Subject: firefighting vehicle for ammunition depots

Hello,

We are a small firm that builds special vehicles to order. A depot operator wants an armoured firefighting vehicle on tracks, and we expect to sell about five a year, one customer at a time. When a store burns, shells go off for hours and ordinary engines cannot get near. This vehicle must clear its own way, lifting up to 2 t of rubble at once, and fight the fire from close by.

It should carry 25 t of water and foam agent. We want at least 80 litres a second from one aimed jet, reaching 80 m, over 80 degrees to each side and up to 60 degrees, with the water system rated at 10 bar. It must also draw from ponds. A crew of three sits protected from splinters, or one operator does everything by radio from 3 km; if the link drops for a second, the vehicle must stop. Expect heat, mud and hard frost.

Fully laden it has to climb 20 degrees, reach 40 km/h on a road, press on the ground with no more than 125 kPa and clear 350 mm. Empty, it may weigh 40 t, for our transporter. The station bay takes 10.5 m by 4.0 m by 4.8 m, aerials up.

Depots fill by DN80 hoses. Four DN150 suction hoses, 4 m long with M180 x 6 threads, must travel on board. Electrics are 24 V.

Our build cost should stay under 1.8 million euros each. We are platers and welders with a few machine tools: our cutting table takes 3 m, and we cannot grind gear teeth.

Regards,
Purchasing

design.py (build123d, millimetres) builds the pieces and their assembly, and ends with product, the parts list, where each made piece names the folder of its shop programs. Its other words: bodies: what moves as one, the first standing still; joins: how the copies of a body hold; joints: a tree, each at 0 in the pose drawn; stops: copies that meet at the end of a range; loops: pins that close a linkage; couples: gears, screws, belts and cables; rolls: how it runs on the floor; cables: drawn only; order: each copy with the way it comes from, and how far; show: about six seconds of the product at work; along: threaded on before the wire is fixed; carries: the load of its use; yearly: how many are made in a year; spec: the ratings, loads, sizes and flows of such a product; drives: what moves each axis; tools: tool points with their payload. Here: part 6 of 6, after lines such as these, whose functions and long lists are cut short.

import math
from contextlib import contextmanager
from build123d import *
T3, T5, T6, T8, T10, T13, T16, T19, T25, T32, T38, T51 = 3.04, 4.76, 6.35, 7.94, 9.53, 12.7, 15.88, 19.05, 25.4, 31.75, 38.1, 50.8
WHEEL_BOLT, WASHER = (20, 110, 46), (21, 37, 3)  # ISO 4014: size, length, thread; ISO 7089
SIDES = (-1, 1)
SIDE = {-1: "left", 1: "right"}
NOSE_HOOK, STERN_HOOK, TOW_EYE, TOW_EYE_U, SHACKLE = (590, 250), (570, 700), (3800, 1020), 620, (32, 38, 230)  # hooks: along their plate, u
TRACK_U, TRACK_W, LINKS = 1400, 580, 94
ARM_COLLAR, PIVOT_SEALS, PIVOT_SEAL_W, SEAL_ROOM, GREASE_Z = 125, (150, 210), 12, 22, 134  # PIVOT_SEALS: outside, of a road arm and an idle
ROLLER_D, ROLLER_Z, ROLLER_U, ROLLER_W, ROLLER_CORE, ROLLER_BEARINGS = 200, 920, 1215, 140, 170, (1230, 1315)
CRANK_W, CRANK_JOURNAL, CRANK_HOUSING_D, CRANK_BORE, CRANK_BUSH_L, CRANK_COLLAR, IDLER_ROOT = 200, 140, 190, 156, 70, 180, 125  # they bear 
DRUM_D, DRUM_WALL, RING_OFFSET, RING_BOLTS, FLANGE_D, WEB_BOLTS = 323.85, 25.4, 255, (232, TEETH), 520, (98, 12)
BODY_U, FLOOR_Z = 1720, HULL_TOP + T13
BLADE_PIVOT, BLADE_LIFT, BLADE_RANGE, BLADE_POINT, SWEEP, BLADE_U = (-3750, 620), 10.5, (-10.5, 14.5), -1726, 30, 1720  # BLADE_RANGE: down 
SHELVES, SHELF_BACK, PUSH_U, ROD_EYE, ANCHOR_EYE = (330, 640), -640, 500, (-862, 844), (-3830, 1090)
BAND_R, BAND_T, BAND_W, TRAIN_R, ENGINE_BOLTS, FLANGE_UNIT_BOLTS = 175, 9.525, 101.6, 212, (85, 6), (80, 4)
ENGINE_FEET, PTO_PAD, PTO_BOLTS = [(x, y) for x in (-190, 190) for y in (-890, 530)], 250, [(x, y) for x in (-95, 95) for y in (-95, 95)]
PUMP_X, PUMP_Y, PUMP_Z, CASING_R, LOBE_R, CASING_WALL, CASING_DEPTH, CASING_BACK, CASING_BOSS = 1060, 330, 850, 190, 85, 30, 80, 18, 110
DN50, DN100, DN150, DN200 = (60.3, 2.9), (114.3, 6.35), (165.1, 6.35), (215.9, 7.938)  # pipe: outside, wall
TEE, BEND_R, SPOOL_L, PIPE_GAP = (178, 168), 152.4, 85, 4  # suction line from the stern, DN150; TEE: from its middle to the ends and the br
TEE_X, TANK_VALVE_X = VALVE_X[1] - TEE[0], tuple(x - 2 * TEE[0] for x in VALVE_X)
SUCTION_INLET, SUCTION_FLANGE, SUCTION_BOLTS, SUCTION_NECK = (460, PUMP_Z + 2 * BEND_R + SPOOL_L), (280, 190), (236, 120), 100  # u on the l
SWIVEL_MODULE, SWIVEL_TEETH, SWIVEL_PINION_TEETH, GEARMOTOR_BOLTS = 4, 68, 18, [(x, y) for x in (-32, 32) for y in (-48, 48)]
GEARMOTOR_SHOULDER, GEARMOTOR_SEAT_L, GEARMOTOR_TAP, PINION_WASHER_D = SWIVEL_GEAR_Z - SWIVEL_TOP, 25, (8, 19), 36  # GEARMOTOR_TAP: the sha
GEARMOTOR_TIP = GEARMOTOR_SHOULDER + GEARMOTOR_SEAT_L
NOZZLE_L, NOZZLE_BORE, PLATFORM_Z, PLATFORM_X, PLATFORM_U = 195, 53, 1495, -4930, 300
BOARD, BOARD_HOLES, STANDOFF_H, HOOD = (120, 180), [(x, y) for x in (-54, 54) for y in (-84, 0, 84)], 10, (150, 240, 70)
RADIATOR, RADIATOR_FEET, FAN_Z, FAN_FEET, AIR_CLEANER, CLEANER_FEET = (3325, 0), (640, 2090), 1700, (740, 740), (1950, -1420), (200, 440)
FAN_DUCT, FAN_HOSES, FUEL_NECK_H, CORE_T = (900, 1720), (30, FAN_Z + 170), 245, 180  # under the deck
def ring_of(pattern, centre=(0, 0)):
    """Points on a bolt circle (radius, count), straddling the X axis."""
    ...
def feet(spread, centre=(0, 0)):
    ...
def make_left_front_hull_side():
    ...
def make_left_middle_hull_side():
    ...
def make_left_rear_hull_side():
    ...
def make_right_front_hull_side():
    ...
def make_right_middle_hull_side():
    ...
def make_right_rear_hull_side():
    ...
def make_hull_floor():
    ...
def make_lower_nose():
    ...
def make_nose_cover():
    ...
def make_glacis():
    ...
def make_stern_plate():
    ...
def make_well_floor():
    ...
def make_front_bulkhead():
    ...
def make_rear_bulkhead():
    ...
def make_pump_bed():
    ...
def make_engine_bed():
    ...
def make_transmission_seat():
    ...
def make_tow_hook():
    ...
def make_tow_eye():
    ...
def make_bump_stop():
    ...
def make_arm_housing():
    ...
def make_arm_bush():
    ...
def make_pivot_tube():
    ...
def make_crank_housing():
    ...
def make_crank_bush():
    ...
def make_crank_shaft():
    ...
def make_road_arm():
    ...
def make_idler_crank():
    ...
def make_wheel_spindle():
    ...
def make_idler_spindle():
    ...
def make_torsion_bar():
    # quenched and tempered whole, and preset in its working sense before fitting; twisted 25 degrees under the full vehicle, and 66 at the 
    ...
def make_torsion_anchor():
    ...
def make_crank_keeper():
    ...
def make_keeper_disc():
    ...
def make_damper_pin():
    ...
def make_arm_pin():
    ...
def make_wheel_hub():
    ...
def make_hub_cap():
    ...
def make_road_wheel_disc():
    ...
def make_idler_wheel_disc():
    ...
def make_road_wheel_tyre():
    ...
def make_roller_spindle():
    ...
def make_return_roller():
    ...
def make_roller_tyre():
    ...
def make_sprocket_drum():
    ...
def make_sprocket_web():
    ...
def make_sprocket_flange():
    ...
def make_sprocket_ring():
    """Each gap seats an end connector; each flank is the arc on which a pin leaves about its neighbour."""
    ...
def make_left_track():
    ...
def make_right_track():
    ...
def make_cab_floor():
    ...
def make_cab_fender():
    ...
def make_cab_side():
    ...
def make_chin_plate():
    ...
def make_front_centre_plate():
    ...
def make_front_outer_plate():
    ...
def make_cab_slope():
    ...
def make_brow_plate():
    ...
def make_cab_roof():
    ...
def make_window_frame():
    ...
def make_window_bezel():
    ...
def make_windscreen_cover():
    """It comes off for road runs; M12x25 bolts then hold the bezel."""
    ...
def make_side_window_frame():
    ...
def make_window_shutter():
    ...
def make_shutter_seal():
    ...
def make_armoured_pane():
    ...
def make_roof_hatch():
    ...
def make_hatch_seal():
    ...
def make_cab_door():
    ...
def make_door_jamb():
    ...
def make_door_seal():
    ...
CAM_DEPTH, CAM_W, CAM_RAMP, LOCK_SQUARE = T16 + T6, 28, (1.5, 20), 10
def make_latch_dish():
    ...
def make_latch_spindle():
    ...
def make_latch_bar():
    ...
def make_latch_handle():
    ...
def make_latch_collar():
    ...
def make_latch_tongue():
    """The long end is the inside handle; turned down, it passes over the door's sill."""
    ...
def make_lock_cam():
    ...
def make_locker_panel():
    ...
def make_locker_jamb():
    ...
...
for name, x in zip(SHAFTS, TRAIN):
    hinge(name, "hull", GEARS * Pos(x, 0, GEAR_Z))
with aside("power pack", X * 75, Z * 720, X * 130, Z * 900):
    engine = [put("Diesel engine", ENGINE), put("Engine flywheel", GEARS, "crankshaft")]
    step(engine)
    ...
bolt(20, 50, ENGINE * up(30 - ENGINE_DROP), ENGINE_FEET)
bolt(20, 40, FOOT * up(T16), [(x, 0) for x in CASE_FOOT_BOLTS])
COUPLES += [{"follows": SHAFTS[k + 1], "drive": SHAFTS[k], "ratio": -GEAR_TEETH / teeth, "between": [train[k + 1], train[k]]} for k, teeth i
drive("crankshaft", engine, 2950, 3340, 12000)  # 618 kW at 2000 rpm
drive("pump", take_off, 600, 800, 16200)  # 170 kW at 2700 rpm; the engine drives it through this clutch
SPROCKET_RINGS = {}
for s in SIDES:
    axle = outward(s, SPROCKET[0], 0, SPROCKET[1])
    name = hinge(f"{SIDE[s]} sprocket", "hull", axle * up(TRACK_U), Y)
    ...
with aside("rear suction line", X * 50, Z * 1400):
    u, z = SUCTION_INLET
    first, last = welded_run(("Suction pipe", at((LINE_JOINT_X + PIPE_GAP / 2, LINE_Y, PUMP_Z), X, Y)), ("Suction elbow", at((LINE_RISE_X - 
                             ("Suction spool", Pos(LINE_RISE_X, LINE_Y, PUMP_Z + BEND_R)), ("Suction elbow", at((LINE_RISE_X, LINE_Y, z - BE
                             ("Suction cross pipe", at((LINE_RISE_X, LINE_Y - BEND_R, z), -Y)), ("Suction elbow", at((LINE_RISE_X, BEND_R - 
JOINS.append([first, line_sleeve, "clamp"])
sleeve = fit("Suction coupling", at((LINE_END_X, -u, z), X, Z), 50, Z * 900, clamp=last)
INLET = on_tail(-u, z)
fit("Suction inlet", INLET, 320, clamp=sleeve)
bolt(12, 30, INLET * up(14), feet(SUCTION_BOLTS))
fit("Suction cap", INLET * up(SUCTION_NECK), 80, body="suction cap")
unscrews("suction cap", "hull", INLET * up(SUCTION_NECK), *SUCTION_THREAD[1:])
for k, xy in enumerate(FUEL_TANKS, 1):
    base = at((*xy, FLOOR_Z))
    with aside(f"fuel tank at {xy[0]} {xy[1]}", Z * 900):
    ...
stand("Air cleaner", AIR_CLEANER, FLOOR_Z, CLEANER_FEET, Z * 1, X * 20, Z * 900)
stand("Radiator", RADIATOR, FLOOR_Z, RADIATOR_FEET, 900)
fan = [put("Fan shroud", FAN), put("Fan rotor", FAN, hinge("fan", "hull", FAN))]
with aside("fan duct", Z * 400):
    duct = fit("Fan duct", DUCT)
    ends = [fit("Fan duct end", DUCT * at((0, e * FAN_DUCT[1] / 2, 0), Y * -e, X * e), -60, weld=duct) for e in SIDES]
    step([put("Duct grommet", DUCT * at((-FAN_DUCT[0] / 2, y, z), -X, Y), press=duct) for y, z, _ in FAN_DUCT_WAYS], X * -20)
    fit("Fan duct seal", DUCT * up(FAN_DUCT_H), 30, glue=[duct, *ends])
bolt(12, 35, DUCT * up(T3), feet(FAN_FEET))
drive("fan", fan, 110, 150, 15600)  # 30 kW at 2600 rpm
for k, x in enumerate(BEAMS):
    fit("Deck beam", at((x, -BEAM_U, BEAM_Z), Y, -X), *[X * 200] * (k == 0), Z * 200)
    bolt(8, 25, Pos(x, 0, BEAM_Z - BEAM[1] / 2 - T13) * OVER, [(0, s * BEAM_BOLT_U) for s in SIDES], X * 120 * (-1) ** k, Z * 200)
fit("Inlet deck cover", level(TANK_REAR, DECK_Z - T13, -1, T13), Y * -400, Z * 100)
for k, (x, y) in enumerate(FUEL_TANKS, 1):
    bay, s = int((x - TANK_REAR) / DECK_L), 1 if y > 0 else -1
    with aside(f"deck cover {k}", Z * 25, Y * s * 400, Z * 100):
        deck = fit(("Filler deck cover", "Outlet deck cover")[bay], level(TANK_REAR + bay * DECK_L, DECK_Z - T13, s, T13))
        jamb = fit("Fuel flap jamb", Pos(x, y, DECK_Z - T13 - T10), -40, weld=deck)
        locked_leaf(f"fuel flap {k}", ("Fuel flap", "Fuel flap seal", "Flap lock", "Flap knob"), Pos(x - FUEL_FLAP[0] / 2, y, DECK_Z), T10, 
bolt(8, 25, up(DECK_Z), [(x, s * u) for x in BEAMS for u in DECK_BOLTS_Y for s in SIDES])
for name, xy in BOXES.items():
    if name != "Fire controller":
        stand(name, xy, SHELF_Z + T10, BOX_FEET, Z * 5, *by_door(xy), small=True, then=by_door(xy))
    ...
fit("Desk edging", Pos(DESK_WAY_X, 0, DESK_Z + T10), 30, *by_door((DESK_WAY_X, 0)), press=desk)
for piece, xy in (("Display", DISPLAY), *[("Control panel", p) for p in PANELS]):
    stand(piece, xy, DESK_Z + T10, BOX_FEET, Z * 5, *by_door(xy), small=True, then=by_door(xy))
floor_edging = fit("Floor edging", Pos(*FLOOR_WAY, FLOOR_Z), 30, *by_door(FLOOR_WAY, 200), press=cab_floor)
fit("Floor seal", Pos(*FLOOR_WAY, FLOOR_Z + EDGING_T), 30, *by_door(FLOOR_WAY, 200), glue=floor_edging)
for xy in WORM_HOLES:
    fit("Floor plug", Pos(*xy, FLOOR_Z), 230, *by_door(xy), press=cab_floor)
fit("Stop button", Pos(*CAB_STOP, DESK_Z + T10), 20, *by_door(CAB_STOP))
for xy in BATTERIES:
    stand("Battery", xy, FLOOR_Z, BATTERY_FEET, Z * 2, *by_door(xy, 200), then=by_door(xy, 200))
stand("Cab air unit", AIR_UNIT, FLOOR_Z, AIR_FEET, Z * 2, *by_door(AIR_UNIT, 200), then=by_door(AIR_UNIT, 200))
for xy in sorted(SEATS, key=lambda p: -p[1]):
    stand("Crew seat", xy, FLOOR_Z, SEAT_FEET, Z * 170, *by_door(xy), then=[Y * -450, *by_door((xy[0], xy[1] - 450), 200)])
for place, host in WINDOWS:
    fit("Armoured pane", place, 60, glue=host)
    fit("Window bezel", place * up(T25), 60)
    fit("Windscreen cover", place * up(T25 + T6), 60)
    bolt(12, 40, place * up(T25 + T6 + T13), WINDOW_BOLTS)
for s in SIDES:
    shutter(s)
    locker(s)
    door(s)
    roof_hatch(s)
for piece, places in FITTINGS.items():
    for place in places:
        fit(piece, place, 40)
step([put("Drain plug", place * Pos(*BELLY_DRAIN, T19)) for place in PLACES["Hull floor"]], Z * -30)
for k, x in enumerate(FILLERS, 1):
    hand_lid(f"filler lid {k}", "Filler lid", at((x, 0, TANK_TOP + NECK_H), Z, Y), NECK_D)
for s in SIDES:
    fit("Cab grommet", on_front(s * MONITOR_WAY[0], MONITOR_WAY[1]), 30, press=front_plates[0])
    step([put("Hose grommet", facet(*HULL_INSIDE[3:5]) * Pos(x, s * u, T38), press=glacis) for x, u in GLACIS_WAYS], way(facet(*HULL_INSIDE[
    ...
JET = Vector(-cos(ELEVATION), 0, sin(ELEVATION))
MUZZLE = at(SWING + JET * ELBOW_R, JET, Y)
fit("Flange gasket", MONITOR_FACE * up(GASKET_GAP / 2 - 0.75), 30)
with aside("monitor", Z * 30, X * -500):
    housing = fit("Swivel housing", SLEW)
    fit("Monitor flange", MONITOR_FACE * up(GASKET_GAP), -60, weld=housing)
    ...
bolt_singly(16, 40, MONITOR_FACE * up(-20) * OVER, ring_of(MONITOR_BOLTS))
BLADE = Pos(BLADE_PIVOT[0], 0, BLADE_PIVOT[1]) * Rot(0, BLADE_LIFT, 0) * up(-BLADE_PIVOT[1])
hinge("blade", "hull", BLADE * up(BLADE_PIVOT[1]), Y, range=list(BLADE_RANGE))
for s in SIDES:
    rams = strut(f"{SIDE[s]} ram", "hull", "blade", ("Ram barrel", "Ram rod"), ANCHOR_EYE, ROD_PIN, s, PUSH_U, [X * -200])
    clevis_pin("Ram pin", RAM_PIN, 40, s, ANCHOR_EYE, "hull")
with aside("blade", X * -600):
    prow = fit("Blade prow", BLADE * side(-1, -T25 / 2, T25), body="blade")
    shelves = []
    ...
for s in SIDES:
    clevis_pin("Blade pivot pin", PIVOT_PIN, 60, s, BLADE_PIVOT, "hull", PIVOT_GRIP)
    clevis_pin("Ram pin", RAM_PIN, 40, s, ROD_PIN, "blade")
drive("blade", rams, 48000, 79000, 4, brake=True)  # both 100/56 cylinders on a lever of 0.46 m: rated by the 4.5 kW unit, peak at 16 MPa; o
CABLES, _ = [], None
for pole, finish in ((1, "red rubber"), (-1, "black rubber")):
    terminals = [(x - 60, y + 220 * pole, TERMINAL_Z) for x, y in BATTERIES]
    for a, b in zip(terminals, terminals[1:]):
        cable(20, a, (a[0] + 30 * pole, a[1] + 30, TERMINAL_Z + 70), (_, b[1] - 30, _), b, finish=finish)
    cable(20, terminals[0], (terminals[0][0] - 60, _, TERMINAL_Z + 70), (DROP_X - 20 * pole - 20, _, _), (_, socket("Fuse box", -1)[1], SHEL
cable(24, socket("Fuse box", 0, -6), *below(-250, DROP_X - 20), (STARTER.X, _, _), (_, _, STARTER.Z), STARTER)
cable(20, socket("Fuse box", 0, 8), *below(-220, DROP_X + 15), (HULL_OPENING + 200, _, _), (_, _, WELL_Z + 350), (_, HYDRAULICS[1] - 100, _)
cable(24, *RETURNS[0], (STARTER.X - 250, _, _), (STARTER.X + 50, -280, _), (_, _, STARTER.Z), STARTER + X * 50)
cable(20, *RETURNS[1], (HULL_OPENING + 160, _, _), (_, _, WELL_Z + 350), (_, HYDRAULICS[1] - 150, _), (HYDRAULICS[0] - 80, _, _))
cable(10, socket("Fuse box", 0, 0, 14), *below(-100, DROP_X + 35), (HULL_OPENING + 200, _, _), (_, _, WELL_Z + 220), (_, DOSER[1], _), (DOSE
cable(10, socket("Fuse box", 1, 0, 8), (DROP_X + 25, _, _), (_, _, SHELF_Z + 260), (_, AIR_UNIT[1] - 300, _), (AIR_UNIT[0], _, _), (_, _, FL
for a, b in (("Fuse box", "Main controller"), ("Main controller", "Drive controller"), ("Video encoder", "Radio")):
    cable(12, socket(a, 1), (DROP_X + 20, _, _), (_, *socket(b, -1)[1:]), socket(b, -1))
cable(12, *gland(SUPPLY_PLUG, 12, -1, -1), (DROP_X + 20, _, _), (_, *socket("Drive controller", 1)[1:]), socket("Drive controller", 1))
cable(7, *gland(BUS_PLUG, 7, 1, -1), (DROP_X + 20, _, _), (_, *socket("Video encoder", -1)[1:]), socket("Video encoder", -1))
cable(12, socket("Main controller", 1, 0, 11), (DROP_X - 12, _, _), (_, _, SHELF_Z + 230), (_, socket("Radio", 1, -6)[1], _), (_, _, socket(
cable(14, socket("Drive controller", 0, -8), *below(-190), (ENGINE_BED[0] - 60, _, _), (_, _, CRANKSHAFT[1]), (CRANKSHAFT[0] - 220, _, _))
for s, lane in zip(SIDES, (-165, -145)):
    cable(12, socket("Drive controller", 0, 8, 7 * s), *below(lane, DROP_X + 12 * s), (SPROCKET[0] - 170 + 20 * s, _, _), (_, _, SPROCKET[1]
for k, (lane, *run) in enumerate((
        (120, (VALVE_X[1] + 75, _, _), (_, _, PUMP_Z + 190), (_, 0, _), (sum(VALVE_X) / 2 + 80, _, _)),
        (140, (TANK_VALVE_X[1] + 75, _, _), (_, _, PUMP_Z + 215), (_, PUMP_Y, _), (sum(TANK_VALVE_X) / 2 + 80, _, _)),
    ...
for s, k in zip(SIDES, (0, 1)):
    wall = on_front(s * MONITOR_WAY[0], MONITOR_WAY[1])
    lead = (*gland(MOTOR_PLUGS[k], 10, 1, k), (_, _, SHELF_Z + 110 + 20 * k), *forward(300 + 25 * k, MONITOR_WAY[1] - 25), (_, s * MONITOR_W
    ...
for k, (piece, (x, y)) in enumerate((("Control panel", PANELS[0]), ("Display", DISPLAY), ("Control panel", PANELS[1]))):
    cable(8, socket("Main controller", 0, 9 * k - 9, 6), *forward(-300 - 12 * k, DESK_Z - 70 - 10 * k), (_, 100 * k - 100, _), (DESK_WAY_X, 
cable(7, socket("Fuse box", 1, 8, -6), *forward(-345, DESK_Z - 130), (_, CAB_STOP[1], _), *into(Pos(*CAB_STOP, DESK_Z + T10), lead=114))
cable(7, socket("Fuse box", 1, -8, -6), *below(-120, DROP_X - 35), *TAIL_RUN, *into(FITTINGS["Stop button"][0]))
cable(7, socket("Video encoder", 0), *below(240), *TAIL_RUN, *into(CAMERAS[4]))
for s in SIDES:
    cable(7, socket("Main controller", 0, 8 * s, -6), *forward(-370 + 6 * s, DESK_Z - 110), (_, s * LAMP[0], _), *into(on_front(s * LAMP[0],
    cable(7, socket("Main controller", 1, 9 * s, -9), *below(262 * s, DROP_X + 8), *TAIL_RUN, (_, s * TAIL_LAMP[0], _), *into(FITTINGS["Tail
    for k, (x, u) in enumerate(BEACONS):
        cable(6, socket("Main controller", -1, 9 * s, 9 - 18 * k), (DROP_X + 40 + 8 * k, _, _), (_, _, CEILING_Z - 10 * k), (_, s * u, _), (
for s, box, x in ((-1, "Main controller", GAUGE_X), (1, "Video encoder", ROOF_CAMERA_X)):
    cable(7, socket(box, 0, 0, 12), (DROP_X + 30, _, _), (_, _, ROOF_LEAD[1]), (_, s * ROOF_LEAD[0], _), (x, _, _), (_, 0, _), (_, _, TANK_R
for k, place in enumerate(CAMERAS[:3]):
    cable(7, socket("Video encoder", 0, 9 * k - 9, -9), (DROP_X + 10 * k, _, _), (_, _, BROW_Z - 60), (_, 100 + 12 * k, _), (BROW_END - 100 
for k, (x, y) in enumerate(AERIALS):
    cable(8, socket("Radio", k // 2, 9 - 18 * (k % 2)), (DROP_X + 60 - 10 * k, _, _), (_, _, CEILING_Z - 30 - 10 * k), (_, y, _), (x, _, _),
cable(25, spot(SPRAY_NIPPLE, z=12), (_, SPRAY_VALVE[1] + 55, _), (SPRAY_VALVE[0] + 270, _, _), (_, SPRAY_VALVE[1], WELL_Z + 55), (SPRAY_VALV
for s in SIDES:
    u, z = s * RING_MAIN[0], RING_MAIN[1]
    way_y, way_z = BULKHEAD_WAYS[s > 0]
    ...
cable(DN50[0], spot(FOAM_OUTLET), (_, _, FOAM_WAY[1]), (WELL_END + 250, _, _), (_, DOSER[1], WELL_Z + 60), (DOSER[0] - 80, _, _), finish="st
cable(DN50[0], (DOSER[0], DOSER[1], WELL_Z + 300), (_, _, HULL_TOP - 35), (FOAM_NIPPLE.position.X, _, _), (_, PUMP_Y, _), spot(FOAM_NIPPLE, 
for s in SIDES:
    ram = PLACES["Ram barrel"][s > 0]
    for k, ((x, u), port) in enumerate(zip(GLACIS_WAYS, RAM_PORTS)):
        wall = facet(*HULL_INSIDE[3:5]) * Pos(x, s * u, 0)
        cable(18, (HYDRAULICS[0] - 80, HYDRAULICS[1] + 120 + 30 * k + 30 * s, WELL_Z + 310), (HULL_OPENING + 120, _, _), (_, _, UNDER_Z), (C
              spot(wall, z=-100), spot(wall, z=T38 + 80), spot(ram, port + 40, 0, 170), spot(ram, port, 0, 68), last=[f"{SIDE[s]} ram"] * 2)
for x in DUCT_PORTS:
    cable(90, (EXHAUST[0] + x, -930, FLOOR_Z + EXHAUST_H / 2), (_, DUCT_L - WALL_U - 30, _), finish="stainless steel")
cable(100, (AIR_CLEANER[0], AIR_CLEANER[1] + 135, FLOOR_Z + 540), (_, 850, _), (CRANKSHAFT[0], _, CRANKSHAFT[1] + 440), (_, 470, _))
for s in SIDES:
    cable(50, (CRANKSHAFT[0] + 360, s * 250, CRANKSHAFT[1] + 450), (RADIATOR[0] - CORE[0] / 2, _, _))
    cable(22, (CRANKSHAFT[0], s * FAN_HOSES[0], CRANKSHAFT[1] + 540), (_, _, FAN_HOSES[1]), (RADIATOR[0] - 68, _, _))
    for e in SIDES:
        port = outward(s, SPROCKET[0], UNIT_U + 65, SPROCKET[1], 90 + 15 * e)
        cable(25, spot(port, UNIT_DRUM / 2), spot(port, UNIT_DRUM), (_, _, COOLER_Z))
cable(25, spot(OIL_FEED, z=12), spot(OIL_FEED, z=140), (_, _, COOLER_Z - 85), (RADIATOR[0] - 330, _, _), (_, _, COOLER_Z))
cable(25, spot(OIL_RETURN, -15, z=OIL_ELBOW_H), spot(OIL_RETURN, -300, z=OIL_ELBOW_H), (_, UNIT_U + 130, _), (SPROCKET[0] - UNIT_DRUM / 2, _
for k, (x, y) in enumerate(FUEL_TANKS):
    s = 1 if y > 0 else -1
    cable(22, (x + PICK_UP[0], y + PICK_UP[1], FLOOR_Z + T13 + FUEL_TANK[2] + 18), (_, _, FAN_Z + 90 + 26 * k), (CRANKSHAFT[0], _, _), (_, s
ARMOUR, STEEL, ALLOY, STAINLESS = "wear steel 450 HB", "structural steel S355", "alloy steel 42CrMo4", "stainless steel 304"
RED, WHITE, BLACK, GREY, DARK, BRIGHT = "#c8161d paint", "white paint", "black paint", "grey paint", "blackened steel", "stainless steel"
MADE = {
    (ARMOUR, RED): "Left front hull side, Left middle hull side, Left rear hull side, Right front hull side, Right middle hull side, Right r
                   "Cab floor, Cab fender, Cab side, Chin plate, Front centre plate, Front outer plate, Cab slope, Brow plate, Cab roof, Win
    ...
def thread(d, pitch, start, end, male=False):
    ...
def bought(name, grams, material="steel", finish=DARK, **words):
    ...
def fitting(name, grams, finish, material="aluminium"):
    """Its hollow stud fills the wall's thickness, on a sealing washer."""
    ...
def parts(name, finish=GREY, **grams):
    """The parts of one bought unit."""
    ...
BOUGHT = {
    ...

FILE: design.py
    **parts("V12 diesel motor 618 kW with 24 V 10 kW starter-generator", Diesel_engine=960000, Engine_flywheel=60000),
    **parts("power take-off 600 N m with 24 V clutch actuator", Power_take_off=42000, Take_off_shaft=9000),
    **parts("butterfly valve DN200 PN16 with self-closing two-wire 24 V actuator and two gripping clamp sockets, EPDM", Suction_valve_body=28000, Suction_valve_disc=3200),
    **parts("butterfly valve DN150 PN16 with self-closing two-wire 24 V actuator and two gripping clamp sockets, EPDM", Delivery_valve_body=21000, Delivery_valve_disc=1900),
    **parts("worm gear motor 24 V 150 W, 400 to 1, self-locking, with absolute encoder, suppressed by chokes and capacitors, IP67", RED, Monitor_gearmotor=6200, Gearmotor_shaft=900),
    **parts("hydraulic cylinder 100/56 x 300 with load-holding valve", RED, Ram_barrel=17726, Ram_rod=14288),
    **parts("weld-on hinge, pin 16, with back stop", RED, Hinge_block=1400, Hinge_strap=1500),
    **parts("weld-on barrel hinge 20 x 100, pin 12, with back stop", RED, Barrel_hinge_base=240, Barrel_hinge_wing=100),
    **parts("weld-on turn catch with friction spring", RED, Catch_post=210, Catch_button=170),
    **parts("quarter-turn lock M20 with T-handle and key", BLACK, Locker_lock=60, Locker_handle=340),
    **parts("quarter-turn lock M20 with wing knob", RED, Flap_lock=60, Flap_knob=90),
    **parts("bow shackle 12 t with screw pin 38, galvanised", "zinc steel", Shackle_bow=4200, Shackle_pin=1200),
    **parts("weld-in filler neck M80 x 3 with vented cap", BLACK, Fuel_neck=1600, Fuel_cap=300),
    **parts("flanged suction hose inlet DN150, M180 x 6, with sealed blank cap, stainless", BRIGHT, Suction_inlet=11000, Suction_cap=3800),
    **{f"{SIDE[s].title()} track": bought(f"{SIDE[s]} steel track chain of the T-80 family, 580 wide, 94 twin-pin rubber-bushed links of 164", 2080000) for s in SIDES},
    **parts("cooling fan 700 with hydraulic motor, 30 kW", BLACK, Fan_shroud=42000, Fan_rotor=14000),
    "Hub nut": bought("lock nut KM17, M85 x 2, with locking insert", 450, threads=[thread(85, 2, (0, 0, 0), (0, 0, 16))]),
    "Hub seal": bought("shaft seal DIN 3760 110 x 160 x 13 NBR", 160, "rubber NBR", "black rubber"),
    "Arm seal": bought("shaft seal DIN 3760 AS 125 x 150 x 12 NBR, with dust lip", 90, "rubber NBR", "black rubber"),
    "Crank seal": bought("shaft seal DIN 3760 AS 180 x 210 x 12 NBR, with dust lip", 160, "rubber NBR", "black rubber"),
    "Grease nipple": bought("grease nipple DIN 71412 A M8", 5, finish="zinc steel", threads=[thread(8, 1.25, (0, 0, 0), (0, 0, -8), True)]),
    "Wing screw": bought("wing screw DIN 316 M8 x 20", 25, STAINLESS, BRIGHT, threads=[thread(8, 1.25, (0, 0, 0), (0, 0, -WING_SCREW_L), True)]),
    "Cam washer": bought("washer ISO 7093 6.4 x 18 x 1.6", 3, finish="zinc steel"),
    "Duct grommet": bought("push-in hose grommet for a 40 hole, bore 22, EPDM", 8, "rubber EPDM", "black rubber"),
    "Swivel seal": bought("rotary pressure seal for a 120 x 140 x 12 groove, 25 bar, EPDM", 70, "rubber EPDM", "black rubber"),
    "Mechanical seal": bought("mechanical seal EN 12756, 50 x 70 x 47.5, ceramic on carbon, EPDM", 380, "stainless steel 316", BRIGHT),
    "Controller grommet": bought("push-in cable grommet for a 25 hole, bore 19, EPDM", 3, "rubber EPDM", "black rubber"),
    "Cab grommet": bought("push-in cable grommet for a 30 hole, bore 12, EPDM", 16, "rubber EPDM", "black rubber"),
    "Hose grommet": bought("push-in hose grommet for a 25 hole, bore 18, EPDM", 12, "rubber EPDM", "black rubber"),
    "Baffle grommet": bought("push-in hose grommet for a 40 hole, bore 25, EPDM", 8, "rubber EPDM", "black rubber"),
    "Floor plug": bought("push-in blanking plug for a 50 hole, EPDM", 40, "rubber EPDM", "black rubber"),
    "Floor edging": bought("push-on edge protection strip, EPDM, 1250 long", 60, "rubber EPDM", "black rubber"),
    "Desk edging": bought("push-on edge protection strip, EPDM, 690 long", 30, "rubber EPDM", "black rubber"),
    "O ring": bought("O-ring 104.37 x 3.53 EPDM", 4, "rubber EPDM", "black rubber"),
    "Cable gland": bought("weld-in cable gland for 7, IP68, EPDM", 260, STAINLESS, BRIGHT),
    "Hose gland": bought("weld-in pipe gland for 25, IP68, EPDM", 380, STAINLESS, BRIGHT),
    "Foam gland": bought("weld-in pipe gland for DN50, IP68, EPDM", 950, STAINLESS, BRIGHT),
    "Fill gland": bought("weld-in pipe gland for 80, IP68, EPDM", 1300, STAINLESS, BRIGHT),
    "Fuel pick up": bought("weld-in fuel pick-up 16 with strainer", 500),
    "Foam nipple": bought("weld-in pipe nipple DN50 x 50", 210, STAINLESS, BRIGHT),
    "Spray nipple": bought("hose nipple M20 x 19, with thread sealant", 120, "brass", "brass", threads=[thread(20, 2.5, (0, 0, 0), (0, 0, -22), True)]),
    "Oil nipple": bought("hose nipple M20 x 19 with sealing ring", 85, finish="zinc steel", threads=[thread(20, 2.5, (0, 0, 0), (0, 0, -12), True)]),
    "Oil elbow": bought("adjustable hose elbow M20 x 19 with sealing ring", 160, finish="zinc steel", threads=[thread(20, 2.5, (0, 0, 0), (0, 0, -12), True)]),
    "Drain plug": bought("hexagon socket screw plug M20 with sealing ring", 50, STAINLESS, BRIGHT, threads=[thread(20, 2.5, (0, 0, 0), (0, 0, -16), True)]),
    "Oil plug": bought("screw plug M12 with sealing ring", 22, threads=[thread(12, 1.75, (0, 0, 0), (0, 0, -12), True)]),
    "Circlip 40": bought("shaft circlip DIN 471 40 x 1.75, groove 37.5 x 1.85", 6, "spring steel", flexible=True),
    "Circlip 50": bought("shaft circlip DIN 471 50 x 2, groove 47 x 2.15", 10, "spring steel", flexible=True),
    "Circlip 60": bought("shaft circlip DIN 471 60 x 2, groove 57 x 2.15", 13, "spring steel", flexible=True),
    "Circlip 120": bought("shaft circlip DIN 471 120 x 4, groove 116 x 4.15", 86, "stainless spring steel 301", BRIGHT),
    "Key 14x9": bought("parallel key DIN6885 A 14x9x56", 52, finish="steel"),
    "Key 20x12": bought("parallel key DIN6885 A 20x12x63, tempered", 110, ALLOY, "steel"),
    "Cross shaft": bought("gear coupling shaft 2500 N m, bores 70", 62000, finish=GREY),
    "Pump drive shaft": bought("flexible coupling shaft 800 N m, bores 45", 16000, finish=GREY),
    "Pipe elbow": bought("butt-weld elbow DN100, 90 degrees, short radius", 2600, STAINLESS, RED),
    "Pipe reducer": bought("butt-weld reducer DN150 to DN100", 3100, STAINLESS, BRIGHT),
    "Pipe coupling": bought("pipe clamp coupling DN100 PN16, EPDM", 2400, STAINLESS, BRIGHT),
    "Suction tee": bought("butt-weld reducing tee DN200 x DN150", 15500, STAINLESS, BRIGHT),
    "Suction elbow": bought("butt-weld elbow DN150, 90 degrees, short radius", 6100, STAINLESS, BRIGHT),
    "Suction coupling": bought("pipe clamp coupling DN150 PN16, for vacuum too, EPDM", 3600, STAINLESS, BRIGHT),
    "Armoured pane": bought("laminated armoured glass 760 x 280 x 24", 12700, "glass", "clear"),
    "Camera": fitting("pan and tilt camera 24 V 8 W in a sealed dome", 2200, RED),
    "Headlamp": fitting("LED headlamp 24 V 40 W", 2100, RED),
    "Tail lamp": fitting("LED tail lamp 24 V 5 W", 600, "red plastic", "PC"),
    "Beacon": fitting("LED beacon 24 V 12 W", 1300, "#f4b9b0 plastic", "PC"),
    "Whip aerial": fitting("whip aerial for the command link", 900, BLACK),
    "Long whip aerial": fitting("whip aerial for the crew's radio", 900, BLACK),
    "Video aerial": fitting("collinear aerial for the video link", 1500, WHITE),
    "Spray nozzle": fitting("fan spray nozzle M20 with bonded sealing washer", 600, RED, "brass"),
    "Tank vent": bought("weld-on mushroom vent DN100 with overflow", 7500, finish=RED),
    "Level sensor": fitting("radar level sensor 24 V 2 W", 900, "dark grey paint"),
    "Stop button": fitting("emergency stop button 24 V 6 A, two contacts, IP67", 120, "red plastic", "PA6"),
    "Fill coupling": bought("flanged hose coupling DN80 with non-return valve and cap", 2400, "aluminium", RED),
    "Tow rope": bought("steel wire tow rope 22 with two eyes", 9500, finish=RED),
    "Crew seat": bought("crew seat on a pedestal", 26000, finish=BLACK),
    "Battery": bought("sealed lead battery 24 V 85 Ah in its tray, with terminal covers and a 200 A terminal fuse", 72000, "PP", "black plastic"),
    "Cab air unit": bought("cab air supply and cooling unit 24 V 600 W", 48000, finish=GREY),
    "Fuse box": bought("fuse box 24 V 400 A with main switch and stop contactor", 9000, "aluminium", GREY),
    "Main controller": bought("vehicle controller 24 V 20 W, CAN and Ethernet, with tilt sensor", 3500, "aluminium", GREY),
    "Drive controller": bought("engine and transmission controller 24 V 15 A, CAN", 4000, "aluminium", GREY),
    "Video encoder": bought("video encoder 24 V 25 W, five inputs", 2500, "aluminium", GREY),
    "Radio": bought("command and video radio 24 V 60 W, 3 km", 5000, "aluminium", GREY),
    "Control panel": bought("control panel 24 V 5 W with two joysticks, CAN", 3500, "aluminium", BLACK),
    "Display": bought("display 24 V 20 W, CAN and Ethernet", 3800, "aluminium", BLACK),
    "Radiator": bought("coolant and oil radiator pack 450 kW on its frame, with fan cowl", 225000, "aluminium", BLACK, threads=[thread(12, 1.75, (x, y, FAN_Z - FLOOR_Z), (x, y, FAN_Z - FLOOR_Z - 24)) for x, y in feet(FAN_FEET)]),
    "Air cleaner": bought("two-stage engine air cleaner", 34000, finish=BLACK),
    "Hydraulic unit": bought("hydraulic power unit 24 V 4.5 kW, 16 MPa, with tank and solenoid valves", 65000, finish=GREY),
    "Foam doser": bought("foam doser and primer 24 V 400 W, 1 to 6 per cent", 16000, STAINLESS, BRIGHT),
    "Spray valve": bought("solenoid valve DN25 24 V 18 W", 4500, "brass", "brass"),
    "Standoff": bought("male-female hexagon standoff M3 x 10 + 6", 2, "brass", "brass", threads=[thread(3, 0.5, (0, 0, -0.75), (0, 0, -6), True), thread(3, 0.5, (0, 0, STANDOFF_H), (0, 0, STANDOFF_H - 6))]),
    "Wheel bolt": bought("hexagon bolt ISO 4014 M20 x 110, 10.9", 335, finish="zinc steel", threads=[thread(WHEEL_BOLT[0], 2.5, (0, 0, WHEEL_BOLT[2] - WHEEL_BOLT[1]), (0, 0, -WHEEL_BOLT[1]), True)]),
    "Wheel washer": {"bought": "ISO7089 M20"},  # 300 HV
    "Board screw": {"bought": "ISO7045 M3x6"},
}
for barrel_piece, handle_piece, leaf_t in (("Locker lock", "Locker handle", T13), ("Flap lock", "Flap knob", T10)):
    BOUGHT[barrel_piece]["threads"] = [thread(20, 2.5, (0, 0, 0), (0, 0, -leaf_t), True)]
    BOUGHT[handle_piece]["threads"] = [thread(6, 1, (0, 0, 0.3 - CAM_DEPTH - T5), (0, 0, -12))]
for neck_piece, cap_piece, top, (d, pitch, length) in (("Fuel neck", "Fuel cap", FUEL_NECK_H, FUEL_THREAD), ("Suction inlet", "Suction cap", SUCTION_NECK, SUCTION_THREAD)):
    BOUGHT[neck_piece]["threads"] = [thread(d, pitch, (0, 0, top), (0, 0, top - length - 6), True)]
    BOUGHT[cap_piece]["threads"] = [thread(d, pitch, (0, 0, -length), (0, 0, 0))]
for piece in ("Shackle bow", "Shackle pin"):
    BOUGHT[piece]["threads"] = [thread(SHACKLE[1], 4, (0, SHACKLE_U - SHACKLE[0] / 2, 0), (0, SHACKLE_U + SHACKLE[0] / 2, 0), piece == "Shackle pin")]
BOUGHT["Transmission output"]["threads"] = [thread(24, 3, (x, y, TRACK_U - T25 / 2), (x, y, 1345)) for x, y in ring_of(WEB_BOLTS)]
BOUGHT["Monitor gearmotor"]["threads"] = [thread(8, 1.25, (x, y, 0), (x, y, -16)) for x, y in GEARMOTOR_BOLTS]
BOUGHT["Gearmotor shaft"]["threads"] = [thread(GEARMOTOR_TAP[0], 1.25, (0, 0, GEARMOTOR_TIP), (0, 0, GEARMOTOR_TIP - GEARMOTOR_TAP[1]))]
BOUGHT["Diesel engine"]["threads"] = [thread(12, 1.75, *[spot(place, x, y, z) - ENGINE.position for z in (0, -24)]) for place, pattern in ((GEARS, ring_of(ENGINE_BOLTS)), (TAKE_OFF, PTO_BOLTS)) for x, y in pattern]


DRIVE_OFF = 1500


def copies(piece, shape):
    return [place * shape for place in PLACES[piece]]


if __name__ == "__main__":
    assembly = Compound(children=[
        *copies("Hull floor", make_hull_floor()),  # Hull floor
        *copies("Left front hull side", make_left_front_hull_side()),  # Left front hull side
        *copies("Left middle hull side", make_left_middle_hull_side()),  # Left middle hull side
        *copies("Left rear hull side", make_left_rear_hull_side()),  # Left rear hull side
        *copies("Right front hull side", make_right_front_hull_side()),  # Right front hull side
        *copies("Right middle hull side", make_right_middle_hull_side()),  # Right middle hull side
        *copies("Right rear hull side", make_right_rear_hull_side()),  # Right rear hull side
        *copies("Lower nose", make_lower_nose()),  # Lower nose
        *copies("Glacis", make_glacis()),  # Glacis
        *copies("Well floor", make_well_floor()),  # Well floor
        *copies("Front bulkhead", make_front_bulkhead()),  # Front bulkhead
        *copies("Rear bulkhead", make_rear_bulkhead()),  # Rear bulkhead
        *copies("Hose gland", make_hose_gland()),  # Hose gland
        *copies("Foam gland", make_foam_gland()),  # Foam gland
        *copies("Main pipe", make_main_pipe()),  # Main pipe
        *copies("Stern plate", make_stern_plate()),  # Stern plate
        *copies("Pump bed", make_pump_bed()),  # Pump bed
        *copies("Engine bed", make_engine_bed()),  # Engine bed
        *copies("Suction pipe rest", make_suction_pipe_rest()),  # Suction pipe rest
        *copies("Gear case rest", make_gear_case_rest()),  # Gear case rest
        *copies("Arm housing", make_arm_housing()),  # Arm housing
        *copies("Crank housing", make_crank_housing()),  # Crank housing
        *copies("Torsion anchor", make_torsion_anchor()),  # Torsion anchor
        *copies("Bump stop", make_bump_stop()),  # Bump stop
        *copies("Roller spindle", make_roller_spindle()),  # Roller spindle
        *copies("Damper pin", make_damper_pin()),  # Damper pin
        *copies("Arm pin", make_arm_pin()),  # Arm pin
        *copies("Transmission seat", make_transmission_seat()),  # Transmission seat
        *copies("Pivot lug", make_pivot_lug()),  # Pivot lug
        *copies("Anchor lug", make_anchor_lug()),  # Anchor lug
        *copies("Tow hook", make_tow_hook()),  # Tow hook
        *copies("Tow eye", make_tow_eye()),  # Tow eye
        *copies("Tank outlet", make_tank_outlet()),  # Tank outlet
        *copies("Pipe reducer", make_pipe_reducer()),  # Pipe reducer
        *copies("Pipe elbow", make_pipe_elbow()),  # Pipe elbow
        *copies("Riser nipple", make_riser_nipple()),  # Riser nipple
        *copies("Pipe coupling", make_pipe_coupling()),  # Pipe coupling
        *copies("Cab floor", make_cab_floor()),  # Cab floor
        *copies("Cab fender", make_cab_fender()),  # Cab fender
        *copies("Tank fender", make_tank_fender()),  # Tank fender
        *copies("Left rear fender", make_left_rear_fender()),  # Left rear fender
        *copies("Right rear fender", make_right_rear_fender()),  # Right rear fender
        *copies("Pump room roof", make_pump_room_roof()),  # Pump room roof
        *copies("Stern shelf", make_stern_shelf()),  # Stern shelf
        *copies("Tank wall centre", make_tank_wall_centre()),  # Tank wall centre

        *copies("Long baffle", make_long_baffle()),  # Long baffle
        *copies("Tank front wing", make_tank_front_wing()),  # Tank front wing
        *copies("Tank rear wing", make_tank_rear_wing()),  # Tank rear wing
        *copies("Cable gland", make_cable_gland()),  # Cable gland
        *copies("Fill gland", make_fill_gland()),  # Fill gland
        *copies("Tank end side", make_tank_end_side()),  # Tank end side
        *copies("Tank middle side", make_tank_middle_side()),  # Tank middle side
        *copies("Cross baffle", make_cross_baffle()),  # Cross baffle
        *copies("Baffle grommet", make_baffle_grommet()),  # Baffle grommet
        *copies("Tank slope", make_tank_slope()),  # Tank slope
        *copies("Chin plate", make_chin_plate()),  # Chin plate
        *copies("Cab side", make_cab_side()),  # Cab side
        *copies("Door jamb", make_door_jamb()),  # Door jamb
        *copies("Locker jamb", make_locker_jamb()),  # Locker jamb
        *copies("Left bay side", make_left_bay_side()),  # Left bay side
        *copies("Inlet tail plate", make_inlet_tail_plate()),  # Inlet tail plate
        *copies("Grab handle", make_grab_handle()),  # Grab handle
        *copies("Rope peg", make_rope_peg()),  # Rope peg
        *copies("Rope hook", make_rope_hook()),  # Rope hook
        *copies("Case foot", make_case_foot()),  # Case foot
        *copies("Skirt boss", make_skirt_boss()),  # Skirt boss
        *copies("Beam seat", make_beam_seat()),  # Beam seat
        *copies("Flap bracket", make_flap_bracket()),  # Flap bracket
        *copies("Exhaust duct", make_exhaust_duct()),  # Exhaust duct
        *copies("Exhaust duct end", make_exhaust_duct_end()),  # Exhaust duct end
        *copies("Right bay side", make_right_bay_side()),  # Right bay side
        *copies("Tail plate", make_tail_plate()),  # Tail plate
        *copies("Stern ledge", make_stern_ledge()),  # Stern ledge
        *copies("Ledge gusset", make_ledge_gusset()),  # Ledge gusset
        *copies("Ladder standoff", make_ladder_standoff()),  # Ladder standoff
        *copies("Ladder stile", make_ladder_stile()),  # Ladder stile
        *copies("Ladder rung", make_ladder_rung()),  # Ladder rung
        *copies("Equipment shelf", make_equipment_shelf()),  # Equipment shelf
        *copies("Shelf bracket", make_shelf_bracket()),  # Shelf bracket
        *copies("Riser pipe", make_riser_pipe()),  # Riser pipe
        *copies("Front centre plate", make_front_centre_plate()),  # Front centre plate
        *copies("Feed pipe", make_feed_pipe()),  # Feed pipe
        *copies("Front outer plate", make_front_outer_plate()),  # Front outer plate
        *copies("Lamp hood", make_lamp_hood()),  # Lamp hood
        *copies("Hood gusset", make_hood_gusset()),  # Hood gusset
        *copies("Front step", make_front_step()),  # Front step
        *copies("Desk bracket", make_desk_bracket()),  # Desk bracket
        *copies("Console desk", make_console_desk()),  # Console desk
        *copies("Cab slope", make_cab_slope()),  # Cab slope
        *copies("Side window frame", make_side_window_frame()),  # Side window frame
        *copies("Brow plate", make_brow_plate()),  # Brow plate
        *copies("Cab roof", make_cab_roof()),  # Cab roof
        *copies("Window frame", make_window_frame()),  # Window frame
        *copies("Rail post", make_rail_post()),  # Rail post
        *copies("Roof rail", make_roof_rail()),  # Roof rail
        *copies("Aerial mast", make_aerial_mast()),  # Aerial mast
        *copies("Mast cap", make_mast_cap()),  # Mast cap
        *copies("Aerial pedestal", make_aerial_pedestal()),  # Aerial pedestal
        *copies("Monitor platform", make_monitor_platform()),  # Monitor platform
        *copies("Platform gusset", make_platform_gusset()),  # Platform gusset
        *copies("Pipe saddle", make_pipe_saddle()),  # Pipe saddle
        *copies("Riser flange", make_riser_flange()),  # Riser flange
        *copies("Tank front roof", make_tank_front_roof()),  # Tank front roof
        *copies("Foam trough", make_foam_trough()),  # Foam trough
        *copies("Foam trough end", make_foam_trough_end()),  # Foam trough end
        *copies("Tank middle roof", make_tank_middle_roof()),  # Tank middle roof
        *copies("Tank rear roof", make_tank_rear_roof()),  # Tank rear roof
        *copies("Filler neck", make_filler_neck()),  # Filler neck
        *copies("Tank vent", make_tank_vent()),  # Tank vent
        *copies("Arm bush", make_arm_bush()),  # Arm bush
        *copies("Crank bush", make_crank_bush()),  # Crank bush
        *copies("Arm seal", make_seal(ARM_COLLAR, PIVOT_SEALS[0], PIVOT_SEAL_W)),  # Arm seal
        *copies("Crank seal", make_seal(CRANK_COLLAR, PIVOT_SEALS[1], PIVOT_SEAL_W)),  # Crank seal
        *copies("Grease nipple", make_grease_nipple()),  # Grease nipple
        *copies("Torsion bar", make_torsion_bar()),  # Torsion bar
        *copies("Keeper disc", make_keeper_disc()),  # Keeper disc
        *copies("Bolt M20x35", make_bolt(20, 35)),  # Bolt M20x35
        *copies("Road arm", make_road_arm()),  # Road arm
        *copies("Pivot tube", make_pivot_tube()),  # Pivot tube
        *copies("Wheel spindle", make_wheel_spindle()),  # Wheel spindle
        *copies("Damper body", make_damper_body()),  # Damper body
        *copies("Damper rod", make_damper_rod()),  # Damper rod
        *copies("Circlip 40", make_circlip(40)),  # Circlip 40
        *copies("Wheel hub", make_wheel_hub()),  # Wheel hub
        *copies("Wheel bearing cup", make_wheel_bearing_cup()),  # Wheel bearing cup
        *copies("Wheel bearing cone", make_wheel_bearing_cone()),  # Wheel bearing cone
        *copies("Hub seal", make_seal(110, 160, 13)),  # Hub seal
        *copies("Hub nut", make_hub_nut()),  # Hub nut
        *copies("Hub cap", make_hub_cap()),  # Hub cap
        *copies("Bolt M8x25", make_bolt(8, 25)),  # Bolt M8x25
        *copies("Road wheel disc", make_road_wheel_disc()),  # Road wheel disc
        *copies("Road wheel tyre", make_road_wheel_tyre()),  # Road wheel tyre
        *copies("Wheel washer", make_wheel_washer()),  # Wheel washer
        *copies("Wheel bolt", make_bolt(*WHEEL_BOLT[:2])),  # Wheel bolt
        *copies("Return roller", make_return_roller()),  # Return roller
        *copies("Roller tyre", make_roller_tyre()),  # Roller tyre
        *copies("Bearing 6210 outer ring", make_ball_bearing(50, 90, 20, 0)),  # Bearing 6210 outer ring
        *copies("Bearing 6210 inner ring", make_ball_bearing(50, 90, 20, 1)),  # Bearing 6210 inner ring
        *copies("Circlip 50", make_circlip(50)),  # Circlip 50
        *copies("Idler crank", make_idler_crank()),  # Idler crank
        *copies("Idler spindle", make_idler_spindle()),  # Idler spindle
        *copies("Crank shaft", make_crank_shaft()),  # Crank shaft
        *copies("Tensioner case", make_tensioner_case()),  # Tensioner case
        *copies("Tensioner wheel", make_tensioner_wheel()),  # Tensioner wheel
        *copies("Bolt M20x50", make_bolt(20, 50)),  # Bolt M20x50
        *copies("Crank keeper", make_crank_keeper()),  # Crank keeper
        *copies("Nose cover", make_nose_cover()),  # Nose cover
        *copies("Bolt M12x40", make_bolt(12, 40)),  # Bolt M12x40
        *copies("Idler wheel disc", make_idler_wheel_disc()),  # Idler wheel disc
        *copies("Suction valve body", make_valve_body(DN200)),  # Suction valve body
        *copies("Suction valve disc", make_valve_disc(DN200)),  # Suction valve disc
        *copies("Delivery valve body", make_valve_body(DN150)),  # Delivery valve body
        *copies("Delivery valve disc", make_valve_disc(DN150)),  # Delivery valve disc
        *copies("Pump bearing housing", make_pump_bearing_housing()),  # Pump bearing housing
        *copies("Pump pedestal", make_pump_pedestal()),  # Pump pedestal
        *copies("Pump foot", make_pump_foot()),  # Pump foot
        *copies("Mechanical seal", make_seal(50.2, 70, SEAL_L)),  # Mechanical seal
        *copies("Bearing 6310 outer ring", make_ball_bearing(50, 110, 27, 0)),  # Bearing 6310 outer ring
        *copies("Bearing 6310 inner ring", make_ball_bearing(50, 110, 27, 1)),  # Bearing 6310 inner ring
        *copies("Pump shaft", make_pump_shaft()),  # Pump shaft
        *copies("Pump bearing cap", make_pump_bearing_cap()),  # Pump bearing cap
        *copies("Key 14x9", make_parallel_key(45)),  # Key 14x9
        *copies("O ring", make_o_ring()),  # O ring
        *copies("Pump casing", make_pump_casing()),  # Pump casing
        *copies("Spray nipple", make_spray_nipple()),  # Spray nipple
        *copies("Drain plug", make_drain_plug()),  # Drain plug
        *copies("Bolt M12x35", make_bolt(12, 35)),  # Bolt M12x35
        *copies("Impeller", make_impeller()),  # Impeller
        *copies("Impeller washer", make_impeller_washer()),  # Impeller washer
        *copies("Bolt M12x30", make_bolt(12, 30)),  # Bolt M12x30
        *copies("Pump gasket", make_pump_gasket()),  # Pump gasket
        *copies("Pump cover", make_pump_cover()),  # Pump cover
        *copies("Suction stub", make_suction_stub()),  # Suction stub
        *copies("Delivery stub", make_delivery_stub()),  # Delivery stub
        *copies("Suction tee", make_suction_tee()),  # Suction tee
        *copies("Suction spool", make_suction_spool()),  # Suction spool
        *copies("Foam nipple", make_foam_nipple()),  # Foam nipple
        *copies("Bolt M12x25", make_bolt(12, 25)),  # Bolt M12x25
        *copies("Pump drive shaft", make_pump_drive_shaft()),  # Pump drive shaft
        *copies("Hydraulic unit", make_hydraulic_unit()),  # Hydraulic unit
        *copies("Foam doser", make_foam_doser()),  # Foam doser
        *copies("Spray valve", make_spray_valve()),  # Spray valve
        *copies("Suction coupling", make_pipe_coupling(DN150)),  # Suction coupling
        *copies("Suction elbow", make_pipe_elbow(DN150, BEND_R)),  # Suction elbow
        *copies("Suction pipe", make_suction_pipe()),  # Suction pipe
        *copies("Diesel engine", make_diesel_engine()),  # Diesel engine
        *copies("Engine flywheel", make_engine_flywheel()),  # Engine flywheel
        *copies("Power take off", make_power_take_off()),  # Power take off
        *copies("Take off shaft", make_take_off_shaft()),  # Take off shaft
        *copies("Gear case back", make_gear_case_back()),  # Gear case back
        *copies("Gear case band", make_gear_case_band()),  # Gear case band
        *copies("Idler axle", make_idler_axle()),  # Idler axle
        *copies("Gear case foot", make_gear_case_foot()),  # Gear case foot
        *copies("Engine gear", make_engine_gear()),  # Engine gear
        *copies("Idler gear", make_idler_gear()),  # Idler gear
        *copies("Bearing NJ310 outer ring", make_roller_bearing(50, 110, 27, 0)),  # Bearing NJ310 outer ring
        *copies("Bearing NJ310 inner ring", make_roller_bearing(50, 110, 27, 1)),  # Bearing NJ310 inner ring
        *copies("Axle spacer", make_axle_spacer()),  # Axle spacer
        *copies("Pinion shaft", make_pinion_shaft()),  # Pinion shaft
        *copies("Key 20x12", make_parallel_key(70)),  # Key 20x12
        *copies("Output pinion", make_output_pinion()),  # Output pinion
        *copies("Gear case gasket", make_gear_case_gasket()),  # Gear case gasket
        *copies("Gear case cover", make_gear_case_cover()),  # Gear case cover
        *copies("Axle cap", make_axle_cap()),  # Axle cap
        *copies("Oil plug", make_oil_plug()),  # Oil plug
        *copies("Oil nipple", make_oil_nipple()),  # Oil nipple
        *copies("Oil elbow", make_oil_elbow()),  # Oil elbow
        *copies("Bolt M12x130", make_bolt(12, 130)),  # Bolt M12x130
        *copies("Flange bearing housing", make_flange_bearing_housing()),  # Flange bearing housing
        *copies("Flange bearing insert", make_flange_bearing_insert()),  # Flange bearing insert
        *copies("Cross shaft", make_cross_shaft()),  # Cross shaft
        *copies("Bolt M20x40", make_bolt(20, 40)),  # Bolt M20x40
        *copies("Side transmission", make_side_transmission()),  # Side transmission
        *copies("Transmission output", make_transmission_output()),  # Transmission output
        *copies("Transmission input", make_transmission_input()),  # Transmission input
        *copies("Sprocket drum", make_sprocket_drum()),  # Sprocket drum
        *copies("Sprocket web", make_sprocket_web()),  # Sprocket web
        *copies("Sprocket flange", make_sprocket_flange()),  # Sprocket flange
        *copies("Sprocket ring", make_sprocket_ring()),  # Sprocket ring
        *copies("Bolt M20x55", make_bolt(20, 55)),  # Bolt M20x55
        *copies("Bolt M24x60", make_bolt(24, 60)),  # Bolt M24x60
        *copies("Left track", make_left_track()),  # Left track
        *copies("Front skirt", make_front_skirt()),  # Front skirt
        *copies("Front mudguard", make_front_mudguard()),  # Front mudguard
        *copies("Rear skirt", make_rear_skirt()),  # Rear skirt
        *copies("Bolt M12x20", make_bolt(12, 20)),  # Bolt M12x20
        *copies("Tank skirt", make_tank_skirt()),  # Tank skirt
        *copies("Cab steps", make_cab_steps()),  # Cab steps
        *copies("Bolt M12x45", make_bolt(12, 45)),  # Bolt M12x45
        *copies("Right track", make_right_track()),  # Right track
        *copies("Suction cross pipe", make_suction_cross_pipe()),  # Suction cross pipe
        *copies("Suction tail pipe", make_suction_tail_pipe()),  # Suction tail pipe
        *copies("Suction inlet", make_suction_inlet()),  # Suction inlet
        *copies("Suction cap", make_suction_cap()),  # Suction cap
        *copies("Fuel tank base", make_fuel_tank_base()),  # Fuel tank base
        *copies("Fuel tank shell", make_fuel_tank_shell()),  # Fuel tank shell
        *copies("Fuel tank end", make_fuel_tank_end()),  # Fuel tank end
        *copies("Fuel neck", make_fuel_neck()),  # Fuel neck
        *copies("Fuel pick up", make_fuel_pick_up()),  # Fuel pick up
        *copies("Fuel cap", make_fuel_cap()),  # Fuel cap
        *copies("Air cleaner", make_air_cleaner()),  # Air cleaner
        *copies("Radiator", make_radiator()),  # Radiator
        *copies("Fan shroud", make_fan_shroud()),  # Fan shroud
        *copies("Fan rotor", make_fan_rotor()),  # Fan rotor
        *copies("Fan duct", make_fan_duct()),  # Fan duct
        *copies("Fan duct end", make_fan_duct_end()),  # Fan duct end
        *copies("Duct grommet", make_duct_grommet()),  # Duct grommet
        *copies("Fan duct seal", make_fan_duct_seal()),  # Fan duct seal
        *copies("Deck beam", make_deck_beam()),  # Deck beam
        *copies("Inlet deck cover", make_inlet_deck_cover()),  # Inlet deck cover
        *copies("Filler deck cover", make_filler_deck_cover()),  # Filler deck cover
        *copies("Fuel flap jamb", make_fuel_flap_jamb()),  # Fuel flap jamb
        *copies("Fuel flap", make_fuel_flap()),  # Fuel flap
        *copies("Barrel hinge base", make_barrel_hinge_base()),  # Barrel hinge base
        *copies("Barrel hinge wing", make_barrel_hinge_wing()),  # Barrel hinge wing
        *copies("Fuel flap seal", make_fuel_flap_seal()),  # Fuel flap seal
        *copies("Flap lock", make_flap_lock()),  # Flap lock
        *copies("Flap knob", make_flap_knob()),  # Flap knob
        *copies("Lock cam", make_lock_cam()),  # Lock cam
        *copies("Cam washer", make_cam_washer()),  # Cam washer
        *copies("Bolt M6x12", make_bolt(6, 12)),  # Bolt M6x12
        *copies("Outlet deck cover", make_outlet_deck_cover()),  # Outlet deck cover
        *copies("Fuse box", make_fuse_box()),  # Fuse box
        *copies("Bolt M8x16", make_bolt(8, 16)),  # Bolt M8x16
        *copies("Main controller", make_main_controller()),  # Main controller
        *copies("Drive controller", make_drive_controller()),  # Drive controller
        *copies("Controller base", make_controller_base()),  # Controller base
        *copies("Standoff", make_standoff()),  # Standoff
        *copies("Fire control board", make_fire_control_board()),  # Fire control board
        *copies("Board screw", make_board_screw()),  # Board screw
        *copies("Controller cover", make_controller_cover()),  # Controller cover
        *copies("Controller end", make_controller_end()),  # Controller end
        *copies("Controller grommet", make_controller_grommet()),  # Controller grommet
        *copies("Video encoder", make_video_encoder()),  # Video encoder
        *copies("Radio", make_radio()),  # Radio
        *copies("Desk edging", make_desk_edging()),  # Desk edging
        *copies("Display", make_display()),  # Display
        *copies("Control panel", make_control_panel()),  # Control panel
        *copies("Floor edging", make_floor_edging()),  # Floor edging
        *copies("Floor seal", make_floor_seal()),  # Floor seal
        *copies("Floor plug", make_floor_plug()),  # Floor plug
        *copies("Stop button", make_stop_button()),  # Stop button
        *copies("Battery", make_battery()),  # Battery
        *copies("Cab air unit", make_cab_air_unit()),  # Cab air unit
        *copies("Crew seat", make_crew_seat()),  # Crew seat
        *copies("Armoured pane", make_armoured_pane()),  # Armoured pane
        *copies("Window bezel", make_window_bezel()),  # Window bezel
        *copies("Windscreen cover", make_windscreen_cover()),  # Windscreen cover
        *copies("Window shutter", make_window_shutter()),  # Window shutter
        *copies("Shutter seal", make_shutter_seal()),  # Shutter seal
        *copies("Catch post", make_catch_post()),  # Catch post
        *copies("Catch button", make_catch_button()),  # Catch button
        *copies("Locker panel", make_locker_panel()),  # Locker panel
        *copies("Locker seal", make_locker_seal()),  # Locker seal
        *copies("Locker lock", make_locker_lock()),  # Locker lock
        *copies("Locker handle", make_locker_handle()),  # Locker handle
        *copies("Locker shell", make_locker_shell()),  # Locker shell
        *copies("Locker end", make_locker_end()),  # Locker end
        *copies("Cab door", make_cab_door()),  # Cab door
        *copies("Latch dish", make_latch_dish()),  # Latch dish
        *copies("Door seal", make_door_seal()),  # Door seal
        *copies("Latch spindle", make_latch_spindle()),  # Latch spindle
        *copies("Latch collar", make_latch_collar()),  # Latch collar
        *copies("Latch bar", make_latch_bar()),  # Latch bar
        *copies("Latch tongue", make_latch_tongue()),  # Latch tongue
        *copies("Roof hatch", make_roof_hatch()),  # Roof hatch
        *copies("Hatch seal", make_hatch_seal()),  # Hatch seal
        *copies("Hinge block", make_hinge_block()),  # Hinge block
        *copies("Hinge strap", make_hinge_strap()),  # Hinge strap
        *copies("Latch handle", make_latch_handle()),  # Latch handle
        *copies("Camera", make_camera()),  # Camera
        *copies("Spray nozzle", make_spray_nozzle()),  # Spray nozzle
        *copies("Tail lamp", make_tail_lamp()),  # Tail lamp
        *copies("Beacon", make_beacon()),  # Beacon
        *copies("Whip aerial", make_whip_aerial()),  # Whip aerial
        *copies("Video aerial", make_video_aerial()),  # Video aerial
        *copies("Long whip aerial", make_long_whip_aerial()),  # Long whip aerial
        *copies("Level sensor", make_level_sensor()),  # Level sensor
        *copies("Filler lid", make_filler_lid()),  # Filler lid
        *copies("Wing screw", make_wing_screw()),  # Wing screw
        *copies("Cab grommet", make_cab_grommet()),  # Cab grommet
        *copies("Hose grommet", make_hose_grommet()),  # Hose grommet
        *copies("Headlamp", make_headlamp()),  # Headlamp
        *copies("Fill coupling", make_fill_coupling()),  # Fill coupling
        *copies("Mud flap", make_mud_flap()),  # Mud flap
        *copies("Flap weight", make_flap_weight()),  # Flap weight
        *copies("Flap strip", make_flap_strip()),  # Flap strip
        *copies("Shackle bow", make_shackle_bow()),  # Shackle bow
        *copies("Shackle pin", make_shackle_pin()),  # Shackle pin
        *copies("Tow rope", make_tow_rope()),  # Tow rope
        *copies("Hose case", make_hose_case()),  # Hose case
        *copies("Case saddle", make_case_saddle()),  # Case saddle
        *copies("Hose case end", make_hose_case_end()),  # Hose case end
        *copies("Hose case lid", make_hose_case_lid()),  # Hose case lid
        *copies("Flange gasket", make_flange_gasket()),  # Flange gasket
        *copies("Swivel spigot", make_swivel_spigot()),  # Swivel spigot
        *copies("Swivel gear", make_swivel_gear()),  # Swivel gear
        *copies("Bolt M8x35", make_bolt(8, 35)),  # Bolt M8x35
        *copies("Swivel cap", make_swivel_cap()),  # Swivel cap
        *copies("Bearing RB12016 outer ring", make_crossed_roller_bearing(120, 150, 16, 0)),  # Bearing RB12016 outer ring
        *copies("Bearing RB12016 inner ring", make_crossed_roller_bearing(120, 150, 16, 1)),  # Bearing RB12016 inner ring
        *copies("Circlip 120", make_circlip(120)),  # Circlip 120
        *copies("Swivel housing", make_swivel_housing()),  # Swivel housing
        *copies("Swivel seal", make_seal(118.6, 141, 12)),  # Swivel seal
        *copies("Bolt M8x20", make_bolt(8, 20)),  # Bolt M8x20
        *copies("Monitor gearmotor", make_monitor_gearmotor()),  # Monitor gearmotor
        *copies("Gearmotor shaft", make_gearmotor_shaft()),  # Gearmotor shaft
        *copies("Swivel pinion", make_swivel_pinion()),  # Swivel pinion
        *copies("Pinion washer", make_pinion_washer()),  # Pinion washer
        *copies("Pinion guard", make_pinion_guard()),  # Pinion guard
        *copies("Bolt M8x12", make_bolt(8, 12)),  # Bolt M8x12
        *copies("Monitor flange", make_monitor_flange()),  # Monitor flange
        *copies("Monitor spool", make_monitor_spool()),  # Monitor spool
        *copies("Nozzle", make_nozzle()),  # Nozzle
        *copies("Bolt M16x40", make_bolt(16, 40)),  # Bolt M16x40
        *copies("Ram barrel", make_ram_barrel()),  # Ram barrel
        *copies("Ram rod", make_ram_rod()),  # Ram rod
        *copies("Ram pin", make_ram_pin()),  # Ram pin
        *copies("Blade prow", make_blade_prow()),  # Blade prow
        *copies("Left blade wing", make_left_blade_wing()),  # Left blade wing
        *copies("Blade end plate", make_blade_end_plate()),  # Blade end plate
        *copies("Lower blade shelf", make_lower_blade_shelf()),  # Lower blade shelf
        *copies("Upper blade shelf", make_upper_blade_shelf()),  # Upper blade shelf
        *copies("Push arm", make_push_arm()),  # Push arm
        *copies("Blade bush", make_blade_bush()),  # Blade bush
        *copies("Rod lug", make_rod_lug()),  # Rod lug
        *copies("Left cutting edge", make_left_cutting_edge()),  # Left cutting edge
        *copies("Bolt M16x35", make_bolt(16, 35)),  # Bolt M16x35
        *copies("Right blade wing", make_right_blade_wing()),  # Right blade wing
        *copies("Right cutting edge", make_right_cutting_edge()),  # Right cutting edge
        *copies("Blade pivot pin", make_blade_pivot_pin()),  # Blade pivot pin
        *copies("Circlip 60", make_circlip(60)),  # Circlip 60
    ])

product = {
    "name": "Armoured tracked firefighting vehicle",
    "yearly": 5,
    "pieces": {**{piece: {"folder": piece.lower().replace(" ", "_"), "material": material, "finish": finish} for (material, finish), names in MADE.items() for piece in names.split(", ")}, **BOUGHT},

    "bodies": BODIES,
    "joins": JOINS,
    "joints": JOINTS,
    "stops": STOPS,
    "loops": LOOPS,
    "couples": COUPLES,
    "drives": DRIVES,
    # Rail: 24 V from four 85 Ah batteries and the 10 kW starter-generator, through the fuse box (400 A). Batteries, starter-generator and hydraulic unit have a single-core lead for each pole; each other cable carries plus and return.
    # The two stop buttons lie in series with the coil of the stop contactor in the fuse box; it cuts the drive and fire controllers and the hydraulic unit,
    # so the fuel is shut, the spring brakes set, the worms and load-holding valves hold. The main controller opens it 0.5 s after the radio link is lost.
    # Fuse box: starter-generator (400 A, 24 cables), hydraulic unit (190 A, 20 cables), cab air unit (25 A, 10 cable), doser (17 A, 10 cable), and a 12 harness (40 A and CAN) from box to box.
    # Radio and video encoder take their supply and CAN from the main controller, ahead of the stop contactor; a 7 lead carries CAN alone on to the fire control board.
    # By Ethernet the leads from encoder to radio to main controller, and the display's cable, also bring the cameras' pictures to the crew.
    # Drive controller: governor, speed, oil and coolant senders (14 cable); each transmission's servos, brake release and speed pickup (6 A, 12 cable); the fan's valve is on the engine.
    # Fire control board: slew and elevation motors (7.8 A rated and 15.6 A peak, on bridges of 16 A relays, 10 cables, whose encoder cores branch off to the bus plug); suction, delivery and spray valves,
    # take-off clutch, the doser's relay and the blade valves (MOSFET outputs, 1 A each, 7 cables).
    # Main controller: panels and display (8 cables), lamps and beacons (7 and 6 cables), level sensor. Video encoder: five cameras (7 cables). Radio: three aerials (8 coaxial).
    "cables": CABLES,
    "order": ORDER,
    "rolls": {"along": [-1, 0, 0], "wheels": [[name, *rings] for name, rings in SPROCKET_RINGS.items()]},
    "tools": [{"on": nozzle, "at": xyz(spot(MUZZLE, z=NOZZLE_L)), "payload_kg": 10}, {"on": prow, "at": xyz(spot(BLADE, BLADE_POINT / 2, 0, SHELVES[0])), "payload_kg": 2000}],
    "carries": [{"on": well + [f[0] for s in SIDES for f in TANK_FENDERS[s]] + [pump_room], "newtons": 245000}],
    "show": [
        {"move": {"crankshaft": 720, "fan": 940, "roll": DRIVE_OFF, **dict.fromkeys(ROLLERS, -round(math.degrees(2 * DRIVE_OFF / ROLLER_D)))}, "seconds": 2, "steady": True},
        {"move": {"crankshaft": 1080, "fan": 1410, "blade": -BLADE_LIFT}, "seconds": 1},
        {"move": {"crankshaft": 1440, "fan": 1880, "pump": 490, "blade": 0, "slew": 55, "elevation": 25}, "seconds": 1.2},
        {"move": {"crankshaft": 1980, "fan": 2580, "pump": 1220, "slew": -55, "elevation": -15}, "seconds": 1.8},
    ],
    "spec": {
        "grams": 35e6,  # estimate: 60 t full, less 25 t of water and foam agent
        "size": [9530, 3570, 4290],
        "volts": 24,
        "flows": [{"of": "water", "bar": 10, "in": [TANK_VALVE_X[0] - TANK_OUTLET_L + 10, PUMP_Y, PUMP_Z], "out": xyz(spot(MUZZLE, z=NOZZLE_L - 10)), "bore": 45,
                   "open": {"suction valve": 0, "delivery valve": 0}, "shut": {"suction valve": 90, "delivery valve": 90}},
                  {"of": "water", "bar": 10, "in": xyz(INLET.position), "out": xyz(spot(MUZZLE, z=NOZZLE_L - 10)), "bore": 45,
                   "open": {"suction valve": 90, "delivery valve": 0}, "shut": {"suction valve": 90, "delivery valve": 90}}],
        "loads": [{"in": copy, "bar": 10} for copy in (main, riser, feed, nozzle)] + [{"on": nozzle, "newtons": 4500, "way": xyz(-JET)}],
    },
}
